**Kick-off: bare hexacopter airframe for all-weather line inspection**

A purchasing group of regional electricity network operators is tendering for waterproof hexacopter frames. Their crews look for storm damage while it is still raining. The operators' workshops fit their own motors, propellers, electronics and batteries, so we supply the frame alone, wired as far as the motors. The tender covers 500 frames a year for four years.

**What it must carry and fit**
- Wheelbase 1,200 mm, with 22 inch propellers. Each rotor pulls up to 40 N at 3,000 to 5,500 rpm.
- Motors up to 68 mm across, with four M3 holes on a 25 mm circle or four M4 on a 32 mm circle, and three-pole MR60 plugs.
- Two battery packs, each 210 x 65 x 90 mm, together 55 N.
- A 2 kg camera payload, on four M3 holes in a 45 mm square or four M4 in a 70 mm square. It needs 280 mm of height above the ground.
- A flight controller with satellite antenna, 100 x 60 x 35 mm, kept dry with a clear view of the sky.

**Use**
- Rain and dust to IP54, as flown.
- Take-off mass 12 kg. It must survive level landings at 1.2 m/s.
- Crews change batteries, payload or a damaged arm on site without tools.
- For transport it stands in a van bay 900 x 750 mm and 550 mm high; any parts taken off travel in a rack.
- The pilot must be able to tell front from back at a distance.
- Bare frame 2.1 kg at most, without motor leads. Every gram costs flight time.

**Cost**
Production cost of 900 dollars a frame, with tools written off over the four years.

**Means**
We mill, turn, cut and fold sheet, bend tube, route panels, thermoform, weld, print and assemble. Regular suppliers mould plastics and rubber, laminate composites, cast, forge, extrude, stamp, anodise and paint.

**Design reasoning**

## What the rotors, packs and ground ask

Six rotors on a 600 mm radius stand 600 mm apart, so 22 inch (559 mm) propellers clear each other by 41 mm. The load cases are:

- **Full power:** 40 N up at each rotor. That is 40 × 0.271 = 10.8 N m at a joint 329 mm from the centre, and 40 × 0.404 = 16.2 N m at 196 mm.
- **Carried load:** 55 N of batteries and 20 N of payload.
- **Landing:** ½ × 12 × 1.2² = 8.6 J, plus the work of the weight while the legs give.

## Keeping rain out of six arm joints

| Choice | Options | Decision |
|---|---|---|
| Hull | Flat plates with clamped tubes under a cover; closed bowl with hollow arm stubs | Bowl. The plates leave six tube and cable exits to seal under the cover. |
| Arm removal | Fold-down hinge; plug-in arm with union collar | Collar. A hinge pin needs play, and 0.1 mm across a 38 mm joint becomes 0.7 mm at the rotor. |
| Shells | Laid-up carbon; welded aluminium; moulded glass-fibre nylon | Nylon, see below. |
| Legs | Four legs fixed to the hull; two continuous bows | Bows. A separate leg puts 29.4 N × 200 mm = 5.9 N m into the thin shell just standing. In a bow, left and right balance in the tube. |

Carbon would be lighter and much stiffer. But the body and arms need 14 shell halves a frame; at an assumed 40 dollars each, they take 560 of the 900 dollars. Moulding tools are estimated at 265,000 dollars, or about 130 dollars a frame over 2,000 frames. Aluminium of equal mass would be only 0.6 mm thick, which dents and is hard to weld. I take PA6-GF30 with a 1.2 mm wall; the mass it adds stays open until you answer.

## A bowl sized by two batteries

The packs stand on edge side by side, 210 x 132 mm, or 248 mm across corners. They go straight down through a 252 mm hatch. The hull is 351 mm across, and the stubs leave it at 30, 90, 150, 210, 270 and 330 degrees.

Fed from the middle of the belly, melt would travel 315 mm to a stub tip, 262 times the wall. I end the bowl at 196 mm (163 times) and make each stub a seamless tube, lapped 8 mm into it. The lap's glue carries 16.2 N m / (π × 31.4² × 8) = 0.65 MPa. Ribs inside the hull run tails across the joint.

Ribs, wall brackets and a support ring of phenolic laminate tie floor to rim. The ring carries the battery board, together with saddles over the leg channels. Laminate insulates around the battery leads and costs less than carbon sheet.

## Blades above the couplings

A propeller's inner tip passes over the coupling, whose collar reaches 25.5 mm above the arm's axis. On a straight arm the rim of the motor cup would be at that same height. I sweep the arm up 18 degrees, which puts the rim at 69 mm.

The tube is 38 mm with a 1.2 mm wall. At its root it bears 10.7 N m / 1,237 mm³ = 8.6 MPa, and about 9 MPa across the rivet holes, at their edges up to three times that; damp PA6-GF30 breaks at some 100 MPa, and fatigue is to be tested. Stiffness governs: I estimate that a rotor rises 4 mm and leans 1 degree at full power, still to be tested with wet, softer nylon.

The motor sits in an open cup outside the sealed space. Rain leaves through a 64 mm opening in the floor, which also admits a key to the motor screws. A rubber grommet seals the leads in the arm, with a drain ahead of it.

## A joint that closes without play

The arm's plug enters a socket in the stub. Two 12 degree cones, 21 mm apart, take the bending as about 500 N each. They wedge apart with at most 2 × 500 × tan 12° × 4/π = 270 N. A captive M45 x 2 collar draws them together; I estimate 350 N from a hand's 3.5 N m, to be tested with greased threads.

A key holds the cup upright, one O-ring seals, and another drags on the collar to lock it, which has still to be proved under rotor vibration. The MR60 plugs inside mate as the arm goes home. All arms are alike except in colour, so one spare fits any station; the front pair is red.

## A lid the antenna can see through

The lid is 1 mm polycarbonate, which passes radio signals. It hinges at the front and closes with a toggle latch at the rear. Two ribs moulded on the front of the upper body stop it at 110 degrees, when it reaches 276 mm from the centre; the blades begin at 321 mm. Without the ribs it would fall on the front stubs and, seen from above, reach about 55 mm into the circles of the two front propellers, perhaps with the packs live. A flat laminate band keeps its edge true. A 5 mm foam ring closes to 3.2 mm. Squeezed by a quarter it gives about 4 kPa, or 17 N, and fully shut somewhat more. Above the packs, 43 mm remain at the corners of the controller.

## Legs that spring and come off from outside

Each bow is 16 x 0.7 mm 7075 tube. Standing, it bears 29.4 N × 282 mm / 123 mm³ = 67 MPa at the clamp. The bends have radii of 220 and 260 mm, which suit so thin a wall. Bows lie on rubber bushes in channels of the belly, under two caps each. All belly screws enter blind bosses, so the hull stays closed when they come out.

## Materials and processes

| Pieces | Material | Process, and what it asks |
|---|---|---|
| Body halves, stubs, arm halves | PA6-GF30 | Injection moulded; even walls, draft, lapped seams |
| Sockets, plugs, collars | PA6-GF30 | Moulded; threads or ring grooves turned afterwards |
| Motor plates | PA6-GF30 | Moulded with all holes |
| Lid | Polycarbonate | Vacuum formed, edge routed |
| Ribs, brackets, ring, boards, lid band | Phenolic laminate | Routed; rounded inside corners |
| Bows, skids | 7075 aluminium | Tube, bent or sawn, anodised |
| Leg caps | 5052 aluminium | Laser cut |
| Tees | 6061 aluminium | Milled |
| Gasket; lead grommets; bushes | EPDM foam or rubber | Die cut; moulded; cut from tube |

Hinge, latch, O-ring seals, connectors, inserts, rivets, screws, vent and payload grommet are bought.

## Leads

Three 16 AWG leads run from a plug on each rib through the coupling to a plug under the motor plate. Payload leads pierce a membrane grommet in the belly.

## Building and servicing

1. Bond plate, leads and grommet between the arm halves. Slide on the collar, then bond and rivet the plug, which traps it.
2. Bond ribs, ring and brackets into the lower body, close the upper half, and add the stubs with their sockets.
3. Fit legs, bottom board, tees and skids, then battery board and lid.
4. Plug in the arms.

In service, collars, latch, battery straps and four wing screws need no tools. Set screws hold the skids anywhere along their length. They are drawn 155 mm (left) and 91 mm (right) rearward.

## Check against the brief

| Target | Verdict |
|---|---|
| 1,200 mm, 22 inch propellers | Met, 41 mm between tips |
| 40 N a rotor | To be tested; hull stress estimated at up to 18 MPa |
| 3,000 to 5,500 rpm | Not met yet, and to be tested. Motor and propeller may rock on the plate at 91 to 97 Hz, close to two pulses a turn at 3,000 rpm (100 Hz) and in step with one at 5,500 rpm (92 Hz). Motor plate, cup and arm must together become (1.2 × 183 / 91)² = 5.8 times as stiff against rocking, to clear two pulses at 5,500 rpm (183 Hz) by a fifth, while the arm still bounces below one pulse at 3,000 rpm (50 Hz): now at √(40 N / 0.004 m / 0.35 kg) / 2π = 27 Hz with an assumed 0.35 kg at its end, it would reach 65 Hz if it stiffened as much in bending. How, and at what mass, has to be worked out |
| Motor and payload patterns | Met: 3.4 mm holes on the 25 mm circle and 45 mm square, 4.5 mm on the 32 mm circle and 70 mm square; a 68 mm motor has 2 mm all round in its 72 mm well |
| Packs | Met, 4 mm spare across the hatch; even midway between the saddles, their weight puts only 55 × 80 / 4 / 72 mm³ = 15 MPa in the board |
| 2 kg payload | Static load met, about 6 MPa in the board, whose laminate bears some 100 MPa; landing to be tested |
| 280 mm under the payload face | Met, 327 mm |
| Controller and antenna | Room met, 43 mm for 35 mm; a mount that clears the packs without tools isn't in the model yet and must be added; reception through the painted lid to be tested |
| IP54 | To be tested |
| Take-off mass 12 kg | Not shown: 12 − 5.6 − 2 − 2.3 = 2.1 kg remain for drives, electronics and leads, and six times the assumed 0.35 kg takes it all; the operators must give their masses |
| 1.2 m/s landing | To be tested; bows estimated to store 17 J before yielding |
| Changes without tools | Met for arms and payload board; for batteries only once the controller's mount is added; the payload's leads need a plug outside the hull, which the operators fit |
| Van bay | Met, 812 x 658 x 500 mm with the arms off |
| Front visible | Two red arms, but range not shown: at 130 m a 38 mm arm spans only one arc minute, the eye's limit. The operators must name the distance |
| Mass 2.1 kg | Missed; estimated 2.3 kg without leads, plus what stiffer arms and motor mounts add |
| 900 dollars | Not costed, to be done before shell tools are ordered; served by moulded shells, common arms, laminate sheet and aluminium tube |

The mass and the softer arms are the price of moulding instead of carbon. Will you accept 2.3 kg, plus what stiffer arms and motor mounts add, or pay an assumed 560 dollars a frame for carbon shells, whose saving has still to be worked out? The open lid must not be leant on, as its ribs bear only about 18 mm from the hinge pin. Wind from behind has to be tested: at 10 m/s it puts about 5 N on the lid, 150 mm from the pin, and so 5 × 150 / 18 = 42 N on the ribs and the hinge. Wind from the front can blow the lid shut from about 4 m/s: it then pushes with some 5 × (4 / 10)² = 0.8 N, or 0.8 × 150 = 120 N mm about the pin, while the lid's own weight, estimated at 1.4 N and 75 mm beyond the pin, holds it open with only 105 N mm. In such wind a hand must hold it, which leaves only one for the packs. This stays open: the lid needs a stay, which isn't in the model yet.

The model that follows still has the softer arms and motor mounts, and lacks the controller's mount and the lid's stay. All these hold up its release. Your answer on the mass is needed once that of the stiffer arms and mounts is worked out, and before shell tools are ordered.

design.py (build123d, millimetres) builds the pieces and their assembly, and ends with product, the parts list, where each made piece names the folder of its shop programs. Its other words: bodies: what moves as one, the first standing still; joins: how the copies of a body hold; joints: a tree, each at 0 in the pose drawn; stops: copies that meet at the end of a range; cables: drawn only; order: each copy with the way it comes from, and how far; show: about six seconds of the product at work; bends: pressed aside as the other moves; carries: the load of its use; yearly: how many are made in a year; spec: the ratings, loads, sizes and flows of such a product; tools: tool points with their payload. Part 1 of 2:

FILE: design.py
"""Waterproof hexacopter frame, 1200 mm wheelbase. Front is +x, between the two red arms."""

import functools
import math

from build123d import *


# ---- Layout. Heights of the body and its fittings count from the plane of the six stubs.
WHEELBASE = 1200
ROTOR_R = WHEELBASE / 2
ARM_Z = 381
AZIMUTHS = [30 + 60 * k for k in range(6)]
RED = [0, 5]
GLUE, TUBE_GLUE = 0.1, 0.15  # bond lines: on a tooled face, at a tube
FRAME_GLUE, TAB_PLAY = 0.2, 0.2
DRAFT, OPEN_DRAFT = 0.6, 3  # on faces that fit, and on free ones
CLEAR = {2: 2.2, 3: 3.4, 4: 4.5}  # clearance holes by screw size

WALL, LAP = 1.2, 2  # at full power a rotor rises 4 mm and leans 1 degree, and the shells bear 18 MPa

# ---- Body
BODY_R, BELLY_Z = 175.5, -47
BILGE_R, CHINE_R, FLANK_R = 140, 39, 58
SLOPE = 49  # of body and lid at the seam
SEAM_Z = 51
STEP_R, STEP_H, STEP_ROUND = 146, 1, 0.3  # stepped rim
OPENING_D, HATCH_DEPTH, HATCH_LIP = 252, 6, 2.2  # a lip under the edge of the hatch stiffens the rim and spreads the melt
STUB_ROOT_D, STUB_TIP_D, STUB_END = 64, 46, 315
STUB_ROOT_AT, STUB_TAPER_AT, STUB_TAPER_R, STUB_TAPER_TURN, STUB_BLEND = 126, 230, 170, 13.5, 12
STUB_JOINT, STUB_LAP = 196, 8  # the melt would not reach the tips: from here on each stub is a seamless tube, lapped into the bowl
STUB_TIP_WALL = 1
VENT_X, VENT_HOLE_D, VENT_D, VENT_T = -36, 6, 14, 0.4
PORT_D, PORT_FLANGE, PORT_BEAD, PORT_BORE = 20, (26, 1.5), (22, 2.5), 15  # the payload's leads pierce a membrane grommet in the belly
EYELET_R, EYELET_AZIMUTH, EYELET_D, EYELET_L, EYELET_FLANGE = 140, 203, 6, 9, (8, 0.6)

LID_WALL, LID_LAND, SEAM_GAP = 1, 0.9, 0.9
LID_SKIRT, LID_SHOULDER_R, LID_SHOULDER_TURN = 20, 92, 15
BAND_BORE_D, BAND_T, BAND_LAND = 258, 2, 0.3  # keeps the edge flat between hinge and latch
GASKET_W, GASKET_T, GASKET_SINK = 5, 5, 1  # semi-closed-cell EPDM, 4 kPa at 25 %; squeezed by 26 to 36 % once the lid has given
HINGE_X, HINGE_W, KNUCKLE_D, HINGE_PIN_D = 150.5, 25, 3.2, 1.5
LEAF_L, LEAF_T, HINGE_SCREW_AT, HINGE_SCREW_Y = 15.5, 1.2, 12.5, 8
HINGE_KNURL = (1.6, 4)
NOTCH_W = 29
LID_SWING = 110  # the open lid leans on two ribs of the body, short of the front propellers
LID_REST_X, LID_REST_L, LID_REST_PITCH, LID_REST_GAP = 163, 14, 16, 0.1

# ---- Toggle latch: u runs up the slope from the seam, n out of it
LATCH_T, LATCH_W, LATCH_BASE = 0.8, 10, (-22, -2)
LATCH_PIVOT, LATCH_PIN_D, BAIL_PIVOT = (-5.5, 4.5), 2, (-15, 2.6)  # the bail pulls past centre, under the pivot
LEVER_TOP, LEVER_TAIL, LEVER_WINDOW = 7, -36.5, (-34, -28.6)
BAIL_D, BAIL_W, BAIL_CORNER, BAIL_REACH = 1.6, 16, 2.5, 8.5
KEEPER_W, KEEPER_END, HOOK_W, HOOK_LIP = 15, 18, 8, 1.5
LATCH_RIVET_D, LATCH_RIVETS, KEEPER_RIVET = 2, (-10.5, -16.5), (14.5, 4.5)
# The safety catch is a spring leaf that hooks over the lever through its window: it holds 14 N, and a thumb frees it with 8 N
CATCH_W, CATCH_T, CATCH_FOOT, CATCH_POST, CATCH_BARB, CATCH_HEAD = 6, 0.3, -18.5, -29, (-27.7, 7.3), (-30, 10.5)
LEVER_SWING, BAIL_SWING, CATCH_SWING = 120, -180, -12

# ---- Arm with its cup
ARM_D, ARM_FLARE, ARM_BLEND = 38, 1.3, 8  # the tube widens by this angle from its bend to the cup
ARM_BEND_AT, ARM_BEND_R, ARM_SWEEP, ARM_FLARE_L = 375, 350, 18, 90
CUP_D, CUP_H, CUP_TOP, CUP_WAIST = 87, 55, 69, 29.5  # the waist counts from the floor of the cup
CUP_BARREL_R, CUP_HEEL_R, CUP_RIM_R = 85, 6, 5
MOUNT_D, MOUNT_MOUTH_W = 72, 36  # the motor's well, and its opening into the arm
MOUNT_T, MOUNT_WALL = 3, 0.9  # the plate is shut in between the halves; its wall passes the thrust to the rim of the cup
CUP_VENT_D = 64  # rain leaves through the open floor, and a key reaches the motor's screws
MOUNT_SLOT, MOUNT_SLOT_AT, MOUNT_RELIEF_D = (22, 10), 28, 10  # the motor's plug passes the slot, to its mate under the plate
MOUNT_SEATS, MOUNT_SEAT = (40, 120, 240, 320), (3, 1)  # ribs that set the plate level: their angles, depth and width
MOTOR_CIRCLES = {3: 25, 4: 32}  # motor face: 4 x M3 on a 25 circle, 4 x M4 on a 32 circle
GROMMET_AT, GROMMET_T, GROMMET_L, GROMMET_DROP, GROMMET_SQUEEZE, DRAIN_D = 10, 1.2, 4, 5, 0.3, 2.5  # seals the tube, this far along its flare

# ---- Arm coupling
# The collar draws two cones home, at the root and at the tip of the spigot. They take the 11 N m of a rotor without play, as 500 N each,
# and wedge out by 270 N at most even without friction; a hand's 3.5 N m on the collar gives 350 N.
# One half of each mould forms both cones, and the tip, slit by its keyway, gives by what they still differ.
# The thread, the collar's lip and both O-rings are put together with silicone grease.
THREAD_D, THREAD_PITCH = 45, 2  # M45 x 2
NOSE_L, SHOULDER_T, SOCKET_L, SLEEVE_L = 13.5, 1, 22, 26
CONE, SEAT_D, SEAT_L, SEAT_GAP, TIP_L = 12, 39.6, 4.5, 0.5, 3  # the flange stays off the nose by the gap
SPIGOT_D, SPIGOT_L, SPIGOT_PLAY, SPIGOT_BORE = 35.3, 25, 0.6, 31
FLANGE_D, FLANGE_T, ARM_GAP = 42.4, 4, 0.5  # the gap behind the flange clears the gates of the arm, and fills with glue
SLEEVE_PLAY, LEAD_IN, ROOT_R = 0.3, 0.5, 0.8
SOCKET_CORING = (1.1, 4)  # width and depth of a groove behind the tip's cone
KEY_W, KEY_H, KEY_L, KEY_PLAY = 4, 2, 8, 0.2
ORING_BORE, ORING_CORD, GLAND_L, ORING_GROOVE_D = 34, 2, 2.4, 34.4  # a groove in the spigot keeps the seal on an arm that is taken off
LOCK_BORE, LOCK_CORD, LOCK_GROOVE = 42, 2, (42.2, 2, 5)  # an O-ring in the thread's relief drags on the collar's skirt and locks it
BULKHEAD_T, HOLDER_WALL, SOCKET_HOLDER_H, PLUG_HOLDER_H = 1.5, 1.2, 6, 8
COLLAR_D, COLLAR_L, COLLAR_GAP, COLLAR_BAND, COLLAR_SKIRT, COLLAR_PLAY = 51, 20, 0.5, 6, 4.5, 0.5
THREAD_RELIEF = (45.4, 4)
FLUTES, FLUTE_W, FLUTE_DEPTH = 20, 4.4, 0.9
COLLAR_SPIN, ARM_PULL = 18 * 360, 35
RIVET_D, RIVET_HEAD, RIVET_BULB, RIVET_GRIP = 2.4, (4.2, 0.7), (3.5, 2), 3  # ISO 15977
RIVET_HOLE_D, STUB_RIVET_AT, ARM_RIVET_AT = 2.5, 299, 351
RIVET_ANGLES = (0, 90, 180, 270)

# ---- Motor connector unit: MR60 three-pole plugs and 16 AWG leads
MR_W, MR_H, MR_PITCH, MR_PIN_D = 21, 9, 6.2, 3.5
MR_FEMALE_L, MR_NOSE_L, MR_MALE_L, MR_SHROUD, MR_CUP_L, MR_PLAY, MR_GAP = 7.5, 7, 14.7, 1, 4, 0.3, 0.5
MR_WINDOW = (17.5, 5.5)
LEAD_D, LEAD_GRIP = 2.9, 0.4  # the holes of the grommet are that much smaller, and seal on the leads
BODY_PLUG_AT, BODY_PLUG_Z, CUP_PLUG_AT = 162, -11, 44  # on the web of each rib, and under the motor plate

RIB_T, BRACKET_T, RING_T, CORNER_R, NOOK_R = 1.5, 1, 1.5, 2, 0.8
TAB_L, TAB_SLOT_L = 4, 7.4
RIB_TOE, RIB_KNEE, RIB_POST, RIB_ROOF = (96, -43), 108, (145, 160), (132, 45)
RIB_FORK, RIB_TAIL = 14, (210, 28)  # the tails run out along the top and bottom of the stub, and bridge its joint
RIB_WINDOWS, RIB_WINDOW_D = [(112, -37), (128, -35)], 7
BRACKET_R, BRACKET_W, BRACKET_END_W, BRACKET_END_H, BRACKET_RUNG = 132, 34, 48, 5, 6
BRACKET_WINDOW_W, BRACKET_ARCH, BRACKET_STOP = 24, (30, 4), (0.8, 7)  # each foot is bonded to a small stop on the floor
RING_R, RING_W, RING_TONGUE_L = 118, 14, 3

BOARD_D, BOARD_T, ROUTER_R = 246, 1.6, 2
WIRE_SLOT, WIRE_SLOT_PITCH = (76, 14), 24
BOARD_SLOT, BOARD_SLOT_RADII = (36, 7), (72, 86, 100)
PACK, PACK_GAP = (210, 65, 90), 2  # the buyer's two packs stand on edge side by side, 248 across corners, and go straight through the hatch
TAPE = (130, 25, 1)  # lies under both packs, over a leg's channel; only its underside sticks
STRAP_X, STRAP_W, STRAP_T, STRAP_SLOT = 35, 20, 1.2, (25, 5)

# A left and a right leg are one bow without holes, so that its middle springs too
LEG_D, LEG_WALL = 16, 0.7
LEG_X, LEG_Z, LEG_BEND_AT = 64, -38, 48
LEG_HIP, LEG_THIGH, LEG_TWIST, LEG_KNEE = (220, 55), 50, 24, (260, 25.5)  # bends: radius, angle
# Each bow lies in a channel of the belly, under two thick saddles that also bear the centre board; two flat caps hold it there
CHANNEL_R, CHANNEL_TURN, SADDLE_W, SADDLE_T = 9.25, 27, 24, 2.6
LANDING_PAD_Y, LANDING_PAD, LANDING_PAD_T = 122, (30, 19), 3  # on landing a bow bears on the ends of its channel, where the wall is thickened inward
CLAMP_Y, CLAMP_BOLT_X, CAP = 40, 14, (38, 12, 2.5)
BUSH_D, BUSH_BORE, BUSH_L = 18.5, 15.5, 10  # rubber lets the bow flex in its clamps
WING_AT, WING_BOSS_H = (36, 56), 5
BOTTOM_D, BOTTOM_BORE_D = 152, 30
PAYLOAD_SQUARES = {3: 45, 4: 70}  # gimbal face: 4 x M3 and 4 x M4 on squares
TEE_D, TEE_L, TEE_SHOULDER = 15, 26, 10
TEE_NECK_L, TEE_SPIGOT_L, TEE_BORE = 19, 16, (12, 15)
SKID_D, SKID_WALL, SKID_L = 10, 0.5, 720
SKID_XS = (-155, -91)  # left and right; the set screws hold each skid anywhere along its length
SKID_PLAY, SKID_PLUG, SKID_PLUG_GRIP, SET_SCREW_D = 0.1, (2, 8), 0.3, 2.5

# ---- Standard parts
BUTTON, BUTTON_L = (5.7, 1.65, 2), 8  # ISO 7380 M3: head diameter, head height, key
SUNK = (4.48, 1.24, 1.3)  # ISO 10642 M2
WING_SCREW_L = 8  # DIN 316 M4
WASHER = (2.2, 5, 0.3)  # ISO 7089 M2
INSERTS, INSERT_PLAY = {3: (4, 6), 4: (5, 8)}, 1  # heat-set: hole and length by screw size, and the hole's depth beyond


def sin(angle):
    return math.sin(math.radians(angle))


def cos(angle):
    return math.cos(math.radians(angle))


def tan(angle):
    return math.tan(math.radians(angle))


# ---- Sizes that follow from the above
UPWARD = (Align.CENTER, Align.CENTER, Align.MIN)
DOWNWARD = (Align.CENTER, Align.CENTER, Align.MAX)
FLOOR_Z, RIM_Z = BELLY_Z + WALL, SEAM_Z + STEP_H
DECK_Z = LEG_Z + CHANNEL_R + SADDLE_T
BILGE_TURN = math.degrees(math.acos((BILGE_R + BELLY_Z) / (BILGE_R - CHINE_R)))
BELLY_R = BODY_R - CHINE_R - (BILGE_R - CHINE_R) * sin(BILGE_TURN)
SEAM_R = BODY_R - FLANK_R + (FLANK_R - SEAM_Z * cos(SLOPE)) / sin(SLOPE)
LID_Z, BAND_Z, HINGE_Z = SEAM_Z + SEAM_GAP, RIM_Z + KNUCKLE_D, RIM_Z + KNUCKLE_D / 2
LID_R = SEAM_R - SEAM_GAP / tan(SLOPE)
LID_TRIM_R = LID_R - LID_LAND / tan(SLOPE)
BAND_R = LID_R - (BAND_Z + BAND_LAND - LID_Z) / tan(SLOPE) - (LID_WALL + GLUE) / sin(SLOPE)
NOTCH_R = BAND_R + 2 * GLUE
HINGE_SCREWS = [(HINGE_X - HINGE_SCREW_AT, y) for y in (-HINGE_SCREW_Y, HINGE_SCREW_Y)]
LATCH_PLANE = Plane((-SEAM_R, 0, SEAM_Z), x_dir=(cos(SLOPE), 0, sin(SLOPE)), z_dir=(-sin(SLOPE), 0, cos(SLOPE)))
KEEPER_RIVETS = [(KEEPER_RIVET[0], y) for y in (-KEEPER_RIVET[1], KEEPER_RIVET[1])]
LATCH_GRIP, KEEPER_GRIP = LATCH_T + GLUE + WALL + WASHER[2], LATCH_T + 3 * GLUE + LID_WALL + WASHER[2]
BAIL_BAR = (BAIL_REACH, LATCH_T + BAIL_D / 2 + 0.05)
FLANGE_Z, COLLAR_Z = NOSE_L + SEAT_GAP, SHOULDER_T + COLLAR_GAP  # from the end of the stub
FLANGE_AT = STUB_END + FLANGE_Z
ARM_START = FLANGE_AT + FLANGE_T + ARM_GAP
CUP_FLOOR = CUP_TOP - CUP_H
WAIST_Z = CUP_FLOOR + CUP_WAIST
CUP_PLACE = Pos(ROTOR_R - ARM_START, 0, CUP_FLOOR)  # from the root of the arm
MOUNT_Z = CUP_WAIST + LAP / 2 + GLUE  # from the floor of the cup
MOUNT_R = CUP_D / 2 - CUP_BARREL_R + math.sqrt((CUP_BARREL_R - WALL) ** 2 - (MOUNT_Z + MOUNT_T - CUP_WAIST) ** 2) - GLUE
FLARE = Plane((ARM_BEND_AT - ARM_START + ARM_BEND_R * sin(ARM_SWEEP), 0, ARM_BEND_R * (1 - cos(ARM_SWEEP))),
              x_dir=(0, 1, 0), z_dir=(cos(ARM_SWEEP), 0, sin(ARM_SWEEP))).location  # where the bend ends
GROMMET_R = ARM_D / 2 + GROMMET_AT * tan(ARM_FLARE) - WALL + GROMMET_SQUEEZE / 2
DRAIN = FLARE * Pos(0, -GROMMET_R, GROMMET_AT + DRAIN_D)
POLES = (-MR_PITCH, 0, MR_PITCH)
SOCKET_D, SLEEVE_D = STUB_TIP_D - 2 * STUB_TIP_WALL - SLEEVE_PLAY, ARM_D - 2 * WALL - SLEEVE_PLAY
STUB_L = STUB_END - STUB_JOINT
STUB_RIVET_R = STUB_TIP_D / 2 + (STUB_END - STUB_RIVET_AT) * tan(DRAFT)
LIP_Z, SKIRT_D = FLANGE_Z + FLANGE_T - COLLAR_Z, THREAD_D + COLLAR_PLAY
GLAND_R = SEAT_D / 2 - SEAT_L * tan(CONE)
NECK_R = SPIGOT_D / 2 - (SPIGOT_L - TIP_L - SEAT_L) * tan(DRAFT)  # where the tip's cone begins
SOCKET_FLOOR = FLANGE_Z - SPIGOT_L - SEAT_GAP
PLUG_FLOOR = SOCKET_FLOOR + MR_FEMALE_L + MR_GAP + MR_MALE_L - FLANGE_Z
CORNERS = [(1, 1), (-1, 1), (-1, -1), (1, -1)]
RING_Z = DECK_Z - RING_T
BOARD_SCREWS = [(sx * RING_R * cos(45), sy * RING_R * sin(45)) for sx, sy in CORNERS]
STRAP_Y = PACK[1] + PACK_GAP / 2 + STRAP_SLOT[1] / 2
CLAMPS = [(sx * LEG_X, sy * CLAMP_Y) for sx, sy in CORNERS]
CAP_SCREWS = [(x + side * CLAMP_BOLT_X, y) for x, y in CLAMPS for side in (-1, 1)]
WING_SCREWS = [(sx * WING_AT[0], sy * WING_AT[1]) for sx, sy in CORNERS]
WING_Z = BELLY_Z - WING_BOSS_H
BOTTOM_Z = WING_Z - BOARD_T
SKID_Z = TEE_D / 2
TEE_SPIGOT_D = LEG_D - 2 * (LEG_WALL + TUBE_GLUE)


def bent(radius, angle):
    """From the start of a bend to its end: the tube heads along +y and bends toward -z."""
    return Pos(0, 0, -radius) * Rot(-angle, 0, 0) * Pos(0, 0, radius)


def leg_stations():
    """Start, middle and end of both bends of the front left leg, and the way and length from there to the axis of its skid."""
    hip = Pos(0, LEG_BEND_AT, 0)
    knee = hip * bent(*LEG_HIP) * Pos(0, LEG_THIGH, 0) * Rot(0, -LEG_TWIST, 0)
    shin = knee * bent(*LEG_KNEE)
    heading = (shin * Pos(0, 1, 0)).position - shin.position
    length = (SKID_Z - ARM_Z - LEG_Z - shin.position.Z) / heading.Z
    arcs = [[(start * bent(r, angle * part)).position for part in (0, 0.5, 1)] for start, (r, angle) in ((hip, LEG_HIP), (knee, LEG_KNEE))]
    return arcs, heading, length


LEG_ARCS, SHIN_WAY, SHIN_L = leg_stations()
LEG_END = LEG_ARCS[1][2] + SHIN_WAY * (SHIN_L - TEE_SHOULDER)
FOOT = LEG_ARCS[1][2] + SHIN_WAY * SHIN_L + Vector(LEG_X, 0, ARM_Z + LEG_Z)
TEE_LEAN = math.degrees(math.asin(SHIN_WAY.X))
BRANCH_PLANE = Plane((0, 0, 0), x_dir=(cos(TEE_LEAN), 0, sin(TEE_LEAN)), z_dir=(-sin(TEE_LEAN), 0, cos(TEE_LEAN)))
TEE_X = -TEE_SHOULDER * sin(TEE_LEAN)  # the middle of the sleeve lies under the end of the leg


# ---- Features that several pieces share
def turned(*points):
    """A solid of revolution about z from a closed outline of (radius, z); a third number rounds that corner."""
    with BuildPart() as part:
        with BuildSketch(Plane.XZ) as sketch:
            with BuildLine():
                Polyline(*[point[:2] for point in points], close=True)
            make_face()
            for radius, z, rounding in [point for point in points if len(point) == 3]:
                fillet(sketch.vertices().sort_by_distance((radius, z, 0))[0], rounding)
        revolve(axis=Axis.Z)
    return part.part


def lapped(form, below, side):
    """The lower (-1) or upper (1) half of a shell, which is a form less the same form inset by the wall.
    below(z) is all that lies under the parting raised by z. The lower half has the inner lip, and a glue line parts the two."""
    gap = -side * GLUE / 2
    with BuildPart() as lower:
        add(form(WALL / 2 + gap))
        add(below(LAP / 2 - gap), mode=Mode.INTERSECT)
        add(below(-LAP / 2 - gap))
    with BuildPart() as part:
        add(form(0))
        add(lower.part, mode=Mode.INTERSECT if side < 0 else Mode.SUBTRACT)
        add(form(WALL), mode=Mode.SUBTRACT)
    return part.part


def post(diameter, height):
    """A boss or pin along z with its draft, of that diameter at its tip."""
    return turned((0, 0), (diameter / 2 + abs(height) * tan(2 * DRAFT), 0), (diameter / 2, height), (0, height))


def radial(x, radius, angles=RIVET_ANGLES):
    """Places round a tube that lies along x, each with z pointing out of it."""
    return [Pos(x, 0, 0) * Rot(angle, 0, 0) * Pos(0, 0, radius) for angle in angles]


def oblong(width, height, z0, z1, draft=0):
    """A bar with round ends from z0 to z1, which narrows toward z1 by the draft."""
    with BuildPart() as part:
        with BuildSketch(Plane.XY.offset(z0)):
            SlotOverall(width, height)
        less = 2 * abs(z1 - z0) * tan(draft)
        if draft:
            with BuildSketch(Plane.XY.offset(z1)):
                SlotOverall(width - less, height - less)
            loft(ruled=True)
        else:
            extrude(amount=z1 - z0)
    return part.part


def round_corners(sketch, corners):
    """Rounds the corners of a sketch that lie nearest to each (x, y, radius)."""
    for x, y, radius in corners:
        fillet(sketch.vertices().sort_by_distance((x, y, 0))[0], radius)


# ---- Shells
def bowl_outline(inset):
    """Half the section of the closed bowl, inset from its outside."""
    step = STEP_R - inset * tan(45 / 2)
    ridge, valley = STEP_ROUND + WALL - inset, STEP_ROUND + inset
    with BuildSketch() as sketch:
        with BuildLine():
            floor = Line((0, BELLY_Z + inset), (BELLY_R, BELLY_Z + inset))
            bilge = JernArc(floor @ 1, floor % 1, BILGE_R - inset, BILGE_TURN)
            chine = JernArc(bilge @ 1, bilge % 1, CHINE_R - inset, 90 - BILGE_TURN)
            flank = JernArc(chine @ 1, chine % 1, FLANK_R - inset, 90 - SLOPE)
            rim = [(SEAM_R - inset * tan(SLOPE / 2), SEAM_Z - inset, ridge), (step, SEAM_Z - inset, valley), (step - STEP_H, RIM_Z - inset, ridge)]
            Polyline(flank @ 1, *[corner[:2] for corner in rim], (0, RIM_Z - inset), floor @ 0)
        make_face()
        round_corners(sketch, rim)
    return sketch.sketch


def bilge_z(radius):
    """The height of the floor."""
    return BELLY_Z + BILGE_R - math.sqrt((BILGE_R - WALL) ** 2 - (radius - BELLY_R) ** 2)


@functools.cache
def body_form(inset):
    """The bowl with the roots of its six stubs blended in, as a solid; inset, it runs on past their ends."""
    with BuildPart() as part:
        with BuildSketch(Plane.XZ):
            add(bowl_outline(inset))
        revolve(axis=Axis.Z)
        with PolarLocations(STUB_ROOT_AT, len(AZIMUTHS), AZIMUTHS[0]):
            Cylinder(STUB_ROOT_D / 2 - inset, STUB_JOINT - STUB_ROOT_AT + inset, rotation=(0, 90, 90), align=UPWARD)
        fillet(part.edges().filter_by(GeomType.BSPLINE), STUB_BLEND + inset)
    return part.part


def stub_seats():
    """The rooms in which the lips of the stubs are bonded."""
    seat = Pos(STUB_JOINT - STUB_LAP - 2 * GLUE, 0, 0) * Rot(0, 90, 90) * Cylinder((STUB_ROOT_D - WALL) / 2 + GLUE, 2 * STUB_LAP, align=UPWARD)
    return [Rot(0, 0, azimuth) * seat for azimuth in AZIMUTHS]


def below_body(z):
    with BuildPart() as part:
        with Locations((0, 0, z)):
            Box(WHEELBASE, WHEELBASE, BODY_R, align=DOWNWARD)
    return part.part


def channels(outset):
    """The rooms of both leg bows, open downward; outset by the wall, they are the humps on the floor."""
    radius, depth = CHANNEL_R + outset, 2 * LEG_D
    hip = [(Pos(0, LEG_BEND_AT, 0) * bent(LEG_HIP[0], CHANNEL_TURN * share)).position for share in (0, 0.5, 1)]
    with BuildPart() as half:
        with BuildLine() as path:
            Line((0, 0, 0), hip[0])
            ThreePointArc(*hip)
        with BuildSketch(Plane.XZ):
            with BuildLine():
                x, z = radius * cos(OPEN_DRAFT), radius * sin(OPEN_DRAFT)
                ThreePointArc((x, z), (0, radius), (-x, z))
                Polyline((-x, z), (-x - depth * tan(OPEN_DRAFT), z - depth), (x + depth * tan(OPEN_DRAFT), z - depth), (x, z))
            make_face()
        sweep(path=path.wire())
        mirror(about=Plane.XZ)
    return [Pos(side * LEG_X, 0, LEG_Z) * half.part for side in (1, -1)]


def saddles():
    pads = channels(SADDLE_T)
    with BuildPart() as part:
        with BuildSketch(Plane.XY.offset(DECK_Z + 1)):
            with Locations(*CLAMPS):
                Rectangle(2 * CLAMP_BOLT_X, SADDLE_W)
        extrude(amount=BELLY_Z - DECK_Z - 1, taper=-OPEN_DRAFT)
        add(pads[0] + pads[1], mode=Mode.INTERSECT)
    return part.part


def landing_pads():
    """Each follows the end of a channel and the floor beyond it, between the feet of a wall bracket."""
    humps, pad = channels(LANDING_PAD_T), oblong(*LANDING_PAD, BELLY_Z, RING_Z, DRAFT)
    with BuildPart() as room:
        with BuildSketch(Plane.XZ):
            with Locations((0, LANDING_PAD_T - WALL)):
                add(bowl_outline(WALL))
        revolve(axis=Axis.Z)
        add(humps, mode=Mode.SUBTRACT)
    with BuildPart() as part:
        add([Pos(sx * LEG_X, sy * LANDING_PAD_Y, 0) * Rot(0, 0, 90) * pad for sx, sy in CORNERS])
        add(room.part, mode=Mode.SUBTRACT)
    return part.solids()


def bracket_stops():
    (thickness, width), top = BRACKET_STOP, bilge_z(BRACKET_R) + BRACKET_END_H
    with BuildPart() as part:
        with BuildSketch(Plane.XY.offset(top)):
            with PolarLocations(BRACKET_R - 2 * GLUE - thickness / 2, len(AZIMUTHS)):
                with GridLocations(0, BRACKET_END_W - width, 1, 2):
                    Rectangle(thickness, width)
        extrude(amount=BELLY_Z - top, taper=-DRAFT)
    return part.solids()


def belly_inserts():
    """The inserts that are set from below, in blind bosses: the mouth of each hole, its diameter and its depth."""
    places = [(Pos(x, y, BELLY_Z), *INSERTS[3]) for x, y in CAP_SCREWS] + [(Pos(x, y, WING_Z), *INSERTS[4]) for x, y in WING_SCREWS]
    return [(place, hole, length + INSERT_PLAY) for place, hole, length in places]


def belly_holes():
    return [(Pos(x, 0, BELLY_Z) * Rot(180, 0, 0), diameter) for x, diameter in ((VENT_X, VENT_HOLE_D), (0, PORT_D))]


def rim_holes():
    holes = [(Pos(x, y, RIM_Z), CLEAR[2]) for x, y in HINGE_SCREWS] + [(Rot(0, 0, EYELET_AZIMUTH) * Pos(EYELET_R, 0, RIM_Z), EYELET_D + GLUE)]
    return holes + [(LATCH_PLANE.location * Pos(u, 0, 0), LATCH_RIVET_D + 0.1) for u in LATCH_RIVETS]


def drills(holes, wall):
    return [place * Cylinder(diameter / 2, 4 * wall) for place, diameter in holes]


def drilled(blank, holes, wall):
    cutters = drills(holes, wall)
    with BuildPart() as part:
        add(blank)
        add(cutters, mode=Mode.SUBTRACT)
    return part.part


def within_body(solids):
    """What stands on the floor ends in the middle of its wall."""
    with BuildPart() as part:
        add(solids)
        add(body_form(WALL / 2 + GLUE / 2), mode=Mode.INTERSECT)
    return part.part


def body_blank():
    """The lower half as moulded, with the channels for the legs and the bosses for both boards."""
    (hole, length), top = INSERTS[3], RING_Z - GLUE
    bosses = [place * post(2 * diameter, depth + WALL) for place, diameter, depth in belly_inserts()]
    bosses += [Pos(x, y, BELLY_Z) * post(2 * hole, top - BELLY_Z) for x, y in BOARD_SCREWS]
    feet = [Pos(x, y, BELLY_Z + WALL / 4) * post(2 * INSERTS[4][0], -WING_BOSS_H - WALL / 4) for x, y in WING_SCREWS]
    rooms = [place * Cylinder(diameter / 2, depth, align=UPWARD) for place, diameter, depth in belly_inserts()]
    rooms += [Pos(x, y, top) * (Cylinder(hole / 2, length, align=DOWNWARD) + post(0.75 * hole, FLOOR_Z + 2 * WALL - top)) for x, y in BOARD_SCREWS]
    shell, grooves = lapped(body_form, below_body, -1), channels(0) + stub_seats()
    humps, pads, fittings = within_body(channels(WALL)), within_body(landing_pads()), within_body([saddles(), *bracket_stops(), *bosses])
    with BuildPart() as part:
        add(shell)
        add(humps)
        fillet(part.edges(Select.NEW), WALL / 2)
        add(pads)
        fillet(part.edges(Select.NEW), WALL / 2)
        add([fittings, *feet])
        add(grooves + rooms, mode=Mode.SUBTRACT)
    return part.part


def make_body():
    return drilled(body_blank(), belly_holes(), WALL)


def lid_rests():
    """Two ribs on the front of the body, cut to the skirt of the open lid. They end in the middle of the wall."""
    hinge, top = Pos(HINGE_X, 0, HINGE_Z), HINGE_Z + LID_REST_L
    open_lid = hinge * Rot(0, LID_SWING, 0) * hinge.inverse() * Pos(0, 0, LID_Z) * lid_form(-LID_REST_GAP)
    hull = body_form(WALL / 2 + GLUE / 2)
    with BuildPart() as part:
        with BuildSketch(Plane.XY.offset(top)):
            with Locations((LID_REST_X, 0)):
                with GridLocations(0, LID_REST_PITCH, 1, 2):
                    Rectangle(LID_REST_L, WALL)
        extrude(amount=-top, taper=-DRAFT)
        add(hull, mode=Mode.SUBTRACT)
        add(open_lid, mode=Mode.SUBTRACT)
    return part.part


def body_top_blank():
    """The upper half as moulded, with its hatch and the rests of the open lid."""
    bore, slope, low = OPENING_D / 2, HATCH_DEPTH * tan(2 * DRAFT), RIM_Z - HATCH_DEPTH
    lip = turned((0, low), (bore + HATCH_LIP - slope, low), (bore + HATCH_LIP, RIM_Z - WALL / 2), (0, RIM_Z - WALL / 2))
    hatch = turned((0, low), (bore + slope, low), (bore, RIM_Z), (0, RIM_Z))
    shell, seats, rests = lapped(body_form, below_body, 1), stub_seats(), lid_rests()
    with BuildPart() as part:
        add(shell)
        add(lip)
        fillet(part.edges().filter_by(GeomType.CIRCLE).sort_by_distance((bore + HATCH_LIP, 0, RIM_Z - WALL))[0], WALL / 2)
        add(rests)
        add([hatch, *seats], mode=Mode.SUBTRACT)
    return part.part


def make_body_top():
    return drilled(body_top_blank(), rim_holes(), WALL)


def stub_form(inset):
    """The bottle-shaped stub along z, as a solid that stands on its joint. Even its straight ends have draft."""
    steepest = DRAFT + STUB_TAPER_TURN
    drop = (STUB_ROOT_D - STUB_TIP_D) / 2 - STUB_L * tan(DRAFT)
    waist_r = drop / (cos(DRAFT) - cos(steepest) - (sin(steepest) - sin(DRAFT)) * tan(DRAFT)) - STUB_TAPER_R
    with BuildPart() as part:
        with BuildSketch(Plane.XZ):
            with BuildLine():
                root = PolarLine((STUB_ROOT_D / 2 - inset, 0), STUB_TAPER_AT - STUB_JOINT, 90 + DRAFT)
                shoulder = JernArc(root @ 1, root % 1, STUB_TAPER_R - inset, STUB_TAPER_TURN)
                waist = JernArc(shoulder @ 1, shoulder % 1, waist_r + inset, -STUB_TAPER_TURN)
                Polyline(waist @ 1, (STUB_TIP_D / 2 - inset, STUB_L), (0, STUB_L), (0, 0), root @ 0)
            make_face()
        revolve(axis=Axis.Z)
    return part.part


def stub_blank():
    """As moulded, with its lip below the joint and the tapered seat of the socket in its tip."""
    bore, lip, slope = STUB_ROOT_D / 2 - WALL, (STUB_ROOT_D - WALL) / 2, STUB_LAP * tan(DRAFT)
    seat, floor = (SOCKET_D + SLEEVE_PLAY) / 2, STUB_L - SOCKET_L
    outside, inside = stub_form(0), split(stub_form(WALL), Plane.XY.offset(floor), Keep.BOTTOM)
    with BuildPart() as part:
        add(outside)
        add(turned((bore, 0), (lip, 0), (lip - slope, -STUB_LAP), (bore + slope, -STUB_LAP)))
        add(inside, mode=Mode.SUBTRACT)
        with Locations((0, 0, floor)):
            Cone(seat - SOCKET_L * tan(DRAFT), seat, SOCKET_L, align=UPWARD, mode=Mode.SUBTRACT)
    return part.part


def stub_holes():
    return rivet_holes(STUB_RIVET_AT - STUB_JOINT, 2 * STUB_RIVET_R)


def make_stub():
    return drilled(stub_blank(), stub_holes(), WALL)


def lid_form(inset=0, below=0):
    """The dome as a solid, inset from its outside and carried on below its edge."""
    with BuildPart() as part:
        with BuildSketch(Plane.XZ):
            with BuildLine():
                knee = Vector(LID_R - LID_SKIRT * cos(SLOPE) - inset * sin(SLOPE), LID_SKIRT * sin(SLOPE) - inset * cos(SLOPE))
                skirt = Line((knee.X + (knee.Y + below) / tan(SLOPE), -below), knee)
                shoulder = JernArc(knee, skirt % 1, LID_SHOULDER_R - inset, LID_SHOULDER_TURN)
                rest = SLOPE - LID_SHOULDER_TURN
                crown = JernArc(shoulder @ 1, shoulder % 1, (shoulder @ 1).X / sin(rest), rest)
                Polyline(crown @ 1, (0, -below), skirt @ 0)
            make_face()
        revolve(axis=Axis.Z)
    return part.part


def lid_holes():
    return [(Pos(0, 0, -LID_Z) * LATCH_PLANE.location * Pos(u, y, 0), LATCH_RIVET_D + 0.1) for u, y in KEEPER_RIVETS]


def lid_outline():
    """The trimmed edge, with a notch for the hinge."""
    with BuildSketch() as sketch:
        Circle(LID_TRIM_R)
        Rectangle(LID_R, NOTCH_W, align=(Align.MIN, Align.CENTER), mode=Mode.SUBTRACT)
        Circle(NOTCH_R)
        fillet([corner for corner in sketch.vertices() if corner.X > 0 and corner.X < NOTCH_R], ROUTER_R)
    return sketch.sketch


def make_lid():
    cutters = drills(lid_holes(), LID_WALL)
    with BuildPart() as part:
        add(lid_form())
        add(lid_form(LID_WALL, below=1), mode=Mode.SUBTRACT)
        extrude(lid_outline(), amount=LID_R, mode=Mode.INTERSECT)
        add(cutters, mode=Mode.SUBTRACT)
    return part.part


def cup_outline(inset):
    """Half the section of the closed barrel, inset from its outside."""
    with BuildSketch() as sketch:
        with Locations((CUP_D / 2 - CUP_BARREL_R, CUP_WAIST)):
            Circle(CUP_BARREL_R - inset)
        with Locations((0, inset)):
            Rectangle(CUP_D, CUP_H - 2 * inset, align=Align.MIN, mode=Mode.INTERSECT)
        round_corners(sketch, [(CUP_D / 2, 0, CUP_HEEL_R - inset), (CUP_D / 2, CUP_H, CUP_RIM_R - inset)])
    return sketch.sketch


@functools.cache
def arm_form(inset):
    """The upswept tube, which flares and blends into its closed cup, as a solid. Its root is at x = 0; inset, it runs on past it."""
    radius = ARM_D / 2 - inset
    flare = turned((0, 0), (0, ARM_FLARE_L), (radius + ARM_FLARE_L * tan(ARM_FLARE), ARM_FLARE_L), (radius, 0))
    with BuildPart() as cup:
        with BuildSketch(Plane.XZ):
            add(cup_outline(inset))
        revolve(axis=Axis.Z)
    with BuildPart() as part:
        with BuildLine(Plane.XZ) as path:
            Line((-inset, 0), (ARM_BEND_AT - ARM_START, 0))
            JernArc((ARM_BEND_AT - ARM_START, 0), (1, 0), ARM_BEND_R, ARM_SWEEP)
        with BuildSketch(Plane((-inset, 0, 0), x_dir=(0, 0, 1), z_dir=(1, 0, 0))):
            Circle(radius)
        sweep(path=path.line)
        add(FLARE * Rot(0, 0, 90) * flare)
        add(CUP_PLACE * cup.part)
        fillet(part.edges().filter_by(GeomType.BSPLINE), ARM_BLEND + inset)
    return part.part


def below_arm(z):
    """The parting follows the axis of the tube up to the waist of the cup, and runs level from there."""
    start, end, floor = -ARM_D - CUP_D, ROTOR_R, -2 * CUP_D
    with BuildPart() as part:
        with BuildSketch(Plane.XZ):
            with BuildLine():
                root = Line((start, z), (ARM_BEND_AT - ARM_START, z))
                bend = JernArc(root @ 1, root % 1, ARM_BEND_R, ARM_SWEEP)
                flare = PolarLine(bend @ 1, (WAIST_Z + z - (bend @ 1).Y) / sin(ARM_SWEEP), ARM_SWEEP)
                Polyline(flare @ 1, (end, WAIST_Z + z), (end, floor), (start, floor), root @ 0)
            make_face()
        extrude(amount=2 * CUP_D, both=True)
    return part.part


def arm_holes(*angles):
    return [(place, RIVET_HOLE_D) for place in radial(ARM_RIVET_AT - ARM_START, ARM_D / 2, angles)]


def notched(half, side):
    """The rivet holes that lie on the seam are notches, open toward the other half."""
    with BuildPart() as part:
        add(half)
        for place, diameter in arm_holes(90, 270):
            with BuildSketch(Plane(place.position, x_dir=(0, 0, -side), z_dir=place.z_axis.direction)):
                with Locations((LAP, 0)):
                    SlotCenterToCenter(2 * LAP, diameter)
            extrude(amount=2 * WALL, both=True, mode=Mode.SUBTRACT)
    return part.part


@functools.cache
def lower_arm():
    """The lower half, with the open floor of the cup, the seats of the motor plate, and a drain ahead of the grommet."""
    shell, (depth, width), height = lapped(arm_form, below_arm, -1), MOUNT_SEAT, MOUNT_Z - GLUE * 3 / 2
    with BuildPart() as seats:
        with BuildSketch(Plane.XY.offset(height)):
            with Locations(*[Rot(0, 0, angle) * Pos(CUP_D / 2, 0) for angle in MOUNT_SEATS]):
                Rectangle(2 * (depth + WALL), width)
        extrude(amount=-height, taper=-DRAFT)
        add(CUP_PLACE.inverse() * arm_form(WALL / 2 + GLUE / 2), mode=Mode.INTERSECT)
    with BuildPart() as part:
        add(shell)
        add(CUP_PLACE * seats.part)
        with Locations(CUP_PLACE):
            Cylinder(CUP_VENT_D / 2, 4 * WALL, mode=Mode.SUBTRACT)
    return drilled(notched(part.part, -1), arm_holes(180) + [(Pos(DRAIN.position), DRAIN_D)], WALL)


@functools.cache
def upper_arm():
    """The upper half, with the mouth of the cup."""
    shell = lapped(arm_form, below_arm, 1)
    with BuildPart() as part:
        add(shell)
        with Locations(CUP_PLACE * Pos(0, 0, CUP_H)):
            Cylinder(MOUNT_D / 2, 4 * WALL, mode=Mode.SUBTRACT)
    return drilled(notched(part.part, 1), arm_holes(0), WALL)


def make_arm():
    return lower_arm()


def make_arm_top():
    return upper_arm()


def make_red_arm():
    return lower_arm()


def make_red_arm_top():
    return upper_arm()


def make_motor_plate():
    """The floor of the motor's well, on z = 0, with a wall that is open toward the arm."""
    bore, top = MOUNT_D / 2, CUP_H - WALL - MOUNT_Z - FRAME_GLUE
    slope = (top - MOUNT_T) * tan(DRAFT)
    wall = turned((bore - slope, MOUNT_T), (bore + MOUNT_WALL + slope, MOUNT_T), (bore + MOUNT_WALL, top), (bore, top))
    with BuildPart() as part:
        add(wall)
        with BuildSketch(Plane.YZ):
            with Locations((0, MOUNT_T)):
                Trapezoid(MOUNT_MOUTH_W + 2 * top * tan(OPEN_DRAFT), top, 90 - OPEN_DRAFT, rotation=180, align=(Align.CENTER, Align.MAX))
        extrude(amount=-MOUNT_R, mode=Mode.SUBTRACT)
        with BuildSketch():
            Circle(MOUNT_R)
            Circle(MOUNT_RELIEF_D / 2, mode=Mode.SUBTRACT)
            with Locations((MOUNT_SLOT_AT, 0)):
                SlotOverall(*MOUNT_SLOT, rotation=90, mode=Mode.SUBTRACT)
            for (size, circle), start in zip(MOTOR_CIRCLES.items(), (0, 45)):
                with PolarLocations(circle / 2, 4, start):
                    Circle(CLEAR[size] / 2, mode=Mode.SUBTRACT)
        extrude(amount=MOUNT_T)
    return part.part


# ---- Coupling. Each piece has z pointing outward along the arm, and y up.
def holder(floor, height):
    """The sleeve on a bulkhead in which a three-pole plug is potted: what is added, and what is cut."""
    top, way = floor + height, math.copysign(1, height)
    seat = [size + MR_PLAY + 2 * abs(height) * tan(DRAFT) for size in (MR_W, MR_H)]
    wall = oblong(*(size + 2 * HOLDER_WALL for size in seat), floor, top, DRAFT)
    return wall, [oblong(*seat, top, floor, DRAFT), oblong(*MR_WINDOW, floor, floor - way * BULKHEAD_T)]


def holder_root(part, floor):
    return part.faces().filter_by(Plane.XY).sort_by(lambda face: abs(face.center().Z - floor))[0].inner_wires()[0].edges()


def rivet_holes(z, diameter):
    return [(Pos(0, 0, z) * Rot(0, -90, 0) * place, RIVET_HOLE_D) for place in radial(0, diameter / 2)]


def socket_holes():
    return rivet_holes(STUB_RIVET_AT - STUB_END, SOCKET_D)


def plug_holes():
    return rivet_holes(ARM_RIVET_AT - FLANGE_AT, SLEEVE_D)


def socket_blank(stock=0):
    """Its shoulder meets the end of the stub at z = 0. Stock is left on the nose for turning the thread."""
    slope, taper, back = tan(DRAFT), tan(CONE), SOCKET_FLOOR - BULKHEAD_T
    inside, tail = STUB_RIVET_R - RIVET_GRIP + 0.15, SOCKET_D / 2 - SOCKET_L * slope
    bore, gland, tip = (SPIGOT_D + SPIGOT_PLAY) / 2, FLANGE_Z - SEAT_L, FLANGE_Z - SPIGOT_L + TIP_L
    (width, depth), throat = SOCKET_CORING, gland - GLAND_L - GLAND_R + bore
    waist = bore - (throat - tip) * slope
    wall, pockets = holder(SOCKET_FLOOR, SOCKET_HOLDER_H)
    with BuildPart() as part:
        add(turned((0, back), (inside - width - 2 * depth * slope, back), (inside - width - depth * slope, back + depth), (inside - depth * slope, back + depth),
                   (inside + (back + SOCKET_L) * slope, -SOCKET_L), (tail - LEAD_IN, -SOCKET_L), (tail, LEAD_IN - SOCKET_L), (SOCKET_D / 2, 0),
                   (STUB_TIP_D / 2, 0), (STUB_TIP_D / 2 - slope, SHOULDER_T), (THREAD_D / 2 + 2 * stock, SHOULDER_T),
                   (THREAD_D / 2 + stock, NOSE_L - 1 + stock), (THREAD_D / 2 - 1 + 2 * stock, NOSE_L),
                   (SEAT_D / 2 - SEAT_GAP * taper, NOSE_L), (GLAND_R, gland), (GLAND_R - GLAND_L * slope, gland - GLAND_L), (bore, throat),
                   (waist, tip + (waist - NECK_R) / taper), (NECK_R - (TIP_L + SEAT_GAP) * taper, SOCKET_FLOOR, SEAT_GAP), (0, SOCKET_FLOOR)))
        add(wall)
        fillet(holder_root(part, SOCKET_FLOOR), ROOT_R)
        add(pockets, mode=Mode.SUBTRACT)
        with BuildSketch(Plane.XY.offset(SOCKET_FLOOR)):  # the key that holds the cup upright
            with Locations((0, bore - KEY_H / 2)):
                Rectangle(KEY_W, 1.5 * KEY_H)
        extrude(amount=KEY_L - LEAD_IN, taper=DRAFT)
    return part.part


def make_socket():
    cutters, (groove_d, start, end) = drills(socket_holes(), RIVET_GRIP / 2), LOCK_GROOVE
    with BuildPart() as part:
        add(socket_blank())
        add(turned((groove_d / 2, start), (THREAD_D, start), (THREAD_D, end), (groove_d / 2, end)), mode=Mode.SUBTRACT)
        add(cutters, mode=Mode.SUBTRACT)
    return part.part


def plug_blank():
    """The face of its flange is at z = 0."""
    slope, end, back = tan(DRAFT), FLANGE_T + SLEEVE_L, PLUG_FLOOR + BULKHEAD_T
    tip, tail = NECK_R - TIP_L * tan(CONE), SLEEVE_D / 2 - SLEEVE_L * slope
    inside, rivet = ARM_D / 2 - RIVET_GRIP + 0.2, ARM_RIVET_AT - FLANGE_AT
    wall, pockets = holder(PLUG_FLOOR, -PLUG_HOLDER_H)
    with BuildPart() as part:
        add(turned((0, PLUG_FLOOR), (SPIGOT_BORE / 2 - (SPIGOT_L + PLUG_FLOOR) * slope, PLUG_FLOOR, ROOT_R), (SPIGOT_BORE / 2, -SPIGOT_L), (tip, -SPIGOT_L, LEAD_IN),
                   (NECK_R, TIP_L - SPIGOT_L), (SPIGOT_D / 2, -SEAT_L), (GLAND_R, -SEAT_L), (SEAT_D / 2, 0),
                   (FLANGE_D / 2, 0), (FLANGE_D / 2 - FLANGE_T * slope, FLANGE_T), (SLEEVE_D / 2, FLANGE_T),
                   (tail, end - LEAD_IN), (tail - LEAD_IN, end), (inside + (end - rivet) * slope, end), (inside - (rivet - back) * slope, back, ROOT_R), (0, back)))
        add(wall)
        fillet(holder_root(part, PLUG_FLOOR), ROOT_R)
        add(pockets, mode=Mode.SUBTRACT)
        with BuildSketch(Plane.XZ):  # keyway, with a flared mouth
            half = (KEY_W + KEY_PLAY) / 2
            side = [(half - KEY_L * slope, KEY_L - SPIGOT_L), (half, 1 - SPIGOT_L), (half + 1, -SPIGOT_L)]
            with BuildLine():
                Polyline(*side, *[(-x, z) for x, z in reversed(side)], close=True)
            make_face()
        extrude(amount=FLANGE_D / 2, dir=(0, 1, 0), mode=Mode.SUBTRACT)
    return part.part


def make_plug():
    cutters, root, start = drills(plug_holes(), RIVET_GRIP / 2), ORING_GROOVE_D / 2, -SEAT_L - GLAND_L
    with BuildPart() as part:
        add(plug_blank())
        add(turned((root, start), (SEAT_D, start), (SEAT_D, -SEAT_L), (root, -SEAT_L)), mode=Mode.SUBTRACT)
        add(cutters, mode=Mode.SUBTRACT)
    return part.part


def collar(thread_zone):
    """The union nut; its lip bears on the flange of the plug. The zone of the thread is an outline from the lip to the skirt."""
    top, length = COLLAR_D / 2 - COLLAR_L * tan(DRAFT), COLLAR_L - COLLAR_BAND
    bore = (ARM_D + COLLAR_PLAY) / 2 + RIVET_HEAD[1]
    with BuildPart() as part:
        add(turned((SKIRT_D / 2 + LEAD_IN, 0), (COLLAR_D / 2, 0), (top, COLLAR_L - 1), (top - 1, COLLAR_L), (bore + LEAD_IN, COLLAR_L), (bore, COLLAR_L - LEAD_IN),
                   (bore, LIP_Z), *thread_zone, (SKIRT_D / 2, COLLAR_SKIRT), (SKIRT_D / 2 + 0.1, LEAD_IN)))
        with Locations((0, 0, COLLAR_BAND)):
            with PolarLocations(COLLAR_D / 2 - FLUTE_DEPTH + FLUTE_W / 2, FLUTES):
                Cone(FLUTE_W / 2, FLUTE_W / 2 + length * tan(2 * DRAFT), length, align=UPWARD, mode=Mode.SUBTRACT)
    return part.part


def make_collar():
    relief, start = THREAD_RELIEF[0] / 2, LIP_Z - THREAD_RELIEF[1]
    return collar([(relief, LIP_Z), (relief, start), (THREAD_D / 2, start), (THREAD_D / 2, COLLAR_SKIRT)])

# ---- Routed plates; each lies on z = 0
def make_rib():
    """A frame in the mouth of a stub, from the floor to the rim, across the seam; x is the radius and y the height."""
    inset, (tail_x, tail_y) = WALL + FRAME_GLUE, RIB_TAIL
    with BuildPart() as part:
        with BuildSketch() as sketch:
            add(bowl_outline(inset))
            Rectangle(tail_x + STUB_BLEND, STUB_ROOT_D - 2 * inset, align=(Align.MIN, Align.CENTER))
            round_corners(sketch, [(BODY_R - STUB_BLEND, side * STUB_ROOT_D / 2, STUB_BLEND + inset) for side in (1, -1)])
            with BuildLine():
                FilletPolyline((RIB_ROOF[0], RIM_Z), RIB_ROOF, (RIB_POST[0], 2 * RIB_ROOF[1] - RIM_Z), (RIB_POST[0], RING_Z), (RIB_KNEE, RING_Z), radius=2 * CORNER_R)
                Polyline((RIB_KNEE, RING_Z), RIB_TOE, (RIB_TOE[0], BELLY_Z), (tail_x, BELLY_Z), (tail_x, -tail_y))
                FilletPolyline((tail_x, -tail_y), (RIB_POST[1], -RIB_FORK), (RIB_POST[1], RIB_FORK), RIB_TAIL, radius=5 * CORNER_R)
                Polyline(RIB_TAIL, (tail_x, RIM_Z), (RIB_ROOF[0], RIM_Z))
            make_face(mode=Mode.INTERSECT)
            with Locations((RING_R, DECK_Z)):
                Rectangle(TAB_L, 2 * RING_T, align=(Align.CENTER, Align.MAX))
            round_corners(sketch, [(RING_R + side * TAB_L / 2, RING_Z, NOOK_R) for side in (1, -1)])
            with Locations(*RIB_WINDOWS):
                Circle(RIB_WINDOW_D / 2, mode=Mode.SUBTRACT)
        extrude(amount=RIB_T)
    return part.part


def make_wall_bracket():
    """Stands between two stubs, from the floor to the rim, on a tongue of the support ring; its arch clears a leg's channel. y is the height."""
    half, top = BRACKET_END_W / 2, RIM_Z - WALL - FRAME_GLUE
    sole = [(x, bilge_z(math.hypot(BRACKET_R + BRACKET_T, x))) for x in (-half, 0, half)]
    foot, pitch = sole[0][1], (top - DECK_Z - BRACKET_RUNG) / 2
    with BuildPart() as part:
        with BuildSketch():
            with BuildLine():
                ThreePointArc(*sole)
                Polyline(sole[2], (half, top), (-half, top), sole[0])
            make_face()
            with Locations((-half - 1, (top + foot) / 2), (half + 1, (top + foot) / 2)):
                SlotOverall(top - foot - 2 * BRACKET_END_H, BRACKET_END_W - BRACKET_W + 2, rotation=90, mode=Mode.SUBTRACT)
            with Locations((0, (top + DECK_Z) / 2)):
                with GridLocations(0, pitch, 1, 2):
                    RectangleRounded(BRACKET_WINDOW_W, pitch - BRACKET_RUNG, CORNER_R, mode=Mode.SUBTRACT)
            with Locations((0, DECK_Z)):
                RectangleRounded(BRACKET_WINDOW_W, pitch, NOOK_R, align=(Align.CENTER, Align.MAX), mode=Mode.SUBTRACT)
            with Locations((0, foot + BRACKET_ARCH[1])):
                RectangleRounded(BRACKET_ARCH[0], pitch, CORNER_R, align=(Align.CENTER, Align.MAX), mode=Mode.SUBTRACT)
        extrude(amount=BRACKET_T)
    return part.part


def make_support_ring():
    """Sets out the inner frame: its slots take the tabs of the ribs, its tongues the brackets."""
    tongue = BRACKET_WINDOW_W - 2 * NOOK_R - TAB_PLAY
    with BuildPart() as part:
        with BuildSketch() as sketch:
            Circle(RING_R + RING_W / 2)
            with PolarLocations(BRACKET_R + RING_TONGUE_L, len(AZIMUTHS)):
                Rectangle(BRACKET_R - RING_R, tongue, align=(Align.MAX, Align.CENTER))
            fillet([corner for corner in sketch.vertices() if corner.center().length < BRACKET_R], CORNER_R)
            Circle(RING_R - RING_W / 2, mode=Mode.SUBTRACT)
            with PolarLocations(RING_R, len(AZIMUTHS), AZIMUTHS[0]):
                SlotOverall(TAB_SLOT_L, RIB_T + TAB_PLAY, mode=Mode.SUBTRACT)
            with Locations(*BOARD_SCREWS):
                Circle(CLEAR[3] / 2, mode=Mode.SUBTRACT)
        extrude(amount=RING_T)
    return part.part


def make_lid_band():
    with BuildPart() as part:
        add(turned((BAND_BORE_D / 2, 0), (BAND_R, 0), (BAND_R, BAND_LAND), (BAND_R - (BAND_T - BAND_LAND) / tan(SLOPE), BAND_T), (BAND_BORE_D / 2, BAND_T)))
        with Locations(*HINGE_SCREWS):
            Cylinder(CLEAR[2] / 2, BAND_T, align=UPWARD, mode=Mode.SUBTRACT)
    return part.part


def make_centre_board():
    with BuildPart() as part:
        with BuildSketch():
            Circle(BOARD_D / 2)
            with GridLocations(0, WIRE_SLOT_PITCH, 1, 4):
                SlotOverall(*WIRE_SLOT, mode=Mode.SUBTRACT)
            for radius in BOARD_SLOT_RADII:
                with PolarLocations(radius, len(AZIMUTHS), AZIMUTHS[0]):
                    SlotOverall(*BOARD_SLOT, rotation=90, mode=Mode.SUBTRACT)
            with GridLocations(2 * STRAP_X, 2 * STRAP_Y, 2, 2):
                SlotOverall(*STRAP_SLOT, mode=Mode.SUBTRACT)
            with Locations(*BOARD_SCREWS):
                Circle(CLEAR[3] / 2, mode=Mode.SUBTRACT)
        extrude(amount=BOARD_T)
    return part.part


def make_bottom_board():
    with BuildPart() as part:
        with BuildSketch():
            Circle(BOTTOM_D / 2)
            Circle(BOTTOM_BORE_D / 2, mode=Mode.SUBTRACT)
            with Locations(*WING_SCREWS):
                Circle(CLEAR[4] / 2, mode=Mode.SUBTRACT)
            for size, square in PAYLOAD_SQUARES.items():
                with GridLocations(square, square, 2, 2):
                    Circle(CLEAR[size] / 2, mode=Mode.SUBTRACT)
        extrude(amount=BOARD_T)
    return part.part


# ---- Foam and rubber
def make_lid_gasket():
    """At its free height, so that it reaches into the band and the rim."""
    with BuildPart() as part:
        with BuildSketch():
            Circle(BAND_BORE_D / 2 + LEAD_IN + GASKET_W)
            Circle(BAND_BORE_D / 2 + LEAD_IN, mode=Mode.SUBTRACT)
        extrude(amount=GASKET_T)
    return part.part


def make_wire_grommet():
    """A cap that is shut in between the halves of the arm, with a hole for each lead; its face is at z = 0, toward the cup."""
    inside, tip = GROMMET_R - GROMMET_T, GROMMET_R - GROMMET_L * tan(ARM_FLARE)
    with BuildPart() as part:
        add(turned((0, -GROMMET_T), (inside - GROMMET_L * tan(2 * ARM_FLARE), -GROMMET_T), (inside, -GROMMET_L), (tip, -GROMMET_L), (GROMMET_R, 0), (0, 0)))
        with Locations(*[(x, -GROMMET_DROP) for x in POLES]):
            Cylinder((LEAD_D - LEAD_GRIP) / 2, GROMMET_T, align=DOWNWARD, mode=Mode.SUBTRACT)
    return part.part


def make_leg_bush():
    """At its free size: it is stretched onto the bow, and the clamp then squeezes it by a fifth."""
    with BuildPart() as part:
        with BuildSketch():
            Circle(BUSH_D / 2)
            Circle(BUSH_BORE / 2, mode=Mode.SUBTRACT)
        extrude(amount=BUSH_L / 2, both=True)
    return part.part


# ---- Landing gear
def make_leg_bow():
    hip, knee = LEG_ARCS
    with BuildPart() as part:
        with BuildLine() as path:
            ThreePointArc(*hip)
            Line(hip[2], knee[0])
            ThreePointArc(*knee)
            Line(knee[2], LEG_END)
            mirror(about=Plane.XZ)
            Line(hip[0], -hip[0])
        with BuildSketch(Plane(LEG_END, z_dir=SHIN_WAY)):
            Circle(LEG_D / 2)
            Circle(LEG_D / 2 - LEG_WALL, mode=Mode.SUBTRACT)
        sweep(path=path.wire())
    return part.part


def make_leg_cap():
    length, width, thickness = CAP
    with BuildPart() as part:
        with BuildSketch():
            SlotOverall(length, width)
            with GridLocations(2 * CLAMP_BOLT_X, 0, 2, 1):
                Circle(CLEAR[3] / 2, mode=Mode.SUBTRACT)
        extrude(amount=thickness)
    return part.part


def make_tee():
    """A sleeve along x. Its neck is cut square to the leg, whose end seats on it, over a hollow spigot."""
    shoulder, (bore, depth) = BRANCH_PLANE.offset(TEE_SHOULDER), TEE_BORE
    spigot = turned((0, 0), (TEE_SPIGOT_D / 2, 0), (TEE_SPIGOT_D / 2, TEE_SPIGOT_L - LEAD_IN), (TEE_SPIGOT_D / 2 - LEAD_IN, TEE_SPIGOT_L),
                    (bore / 2, TEE_SPIGOT_L), (bore / 2, TEE_SPIGOT_L - depth), (0, TEE_SPIGOT_L - depth))
    with BuildPart() as part:
        with Locations((TEE_X, 0, 0)):
            Box(TEE_NECK_L, TEE_D, 2 * TEE_SHOULDER, align=UPWARD)
            split(bisect_by=shoulder, keep=Keep.BOTTOM)
            Cylinder(TEE_D / 2, TEE_L, rotation=(0, 90, 0))
        add(shoulder.location * spigot)
        with Locations((TEE_X, 0, 0)):
            Cylinder((SKID_D + SKID_PLAY) / 2, TEE_L, rotation=(0, 90, 0), mode=Mode.SUBTRACT)
            Cylinder(SET_SCREW_D / 2, TEE_D, align=DOWNWARD, mode=Mode.SUBTRACT)  # M2.5 for the set screw
    return part.part


def make_skid():
    with BuildPart() as part:
        with BuildSketch(Plane.YZ):
            Circle(SKID_D / 2)
            Circle(SKID_D / 2 - SKID_WALL, mode=Mode.SUBTRACT)
        extrude(amount=SKID_L / 2, both=True)
    return part.part


# ---- Bought: hinge and latch
def hinge_leaf(knuckles, bore, play):
    """A leaf below the pin, which lies along y; five knuckles share the width."""
    pitch = HINGE_W / 5
    width = pitch - play
    with BuildPart() as part:
        with Locations((-LEAF_L, 0, -KNUCKLE_D / 2)):
            Box(LEAF_L - KNUCKLE_D / 2 - 0.1, HINGE_W, LEAF_T, align=(Align.MIN, Align.CENTER, Align.MIN))
        for k in knuckles:
            with Locations((0, k * pitch, 0)):
                Cylinder(KNUCKLE_D / 2, width, rotation=(90, 0, 0))
            with Locations((0, k * pitch, -KNUCKLE_D / 2)):
                Box(KNUCKLE_D, width, LEAF_T, align=(Align.MAX, Align.CENTER, Align.MIN))
        Cylinder(bore / 2, HINGE_W, rotation=(90, 0, 0), mode=Mode.SUBTRACT)
        with Locations(*[(x - HINGE_X, y, LEAF_T - KNUCKLE_D / 2) for x, y in HINGE_SCREWS]):
            CounterSinkHole(CLEAR[2] / 2, SUNK[0] / 2, counter_sink_angle=90)
    return part.part


def make_body_leaf():
    return hinge_leaf((-2, 0, 2), HINGE_PIN_D, 0)
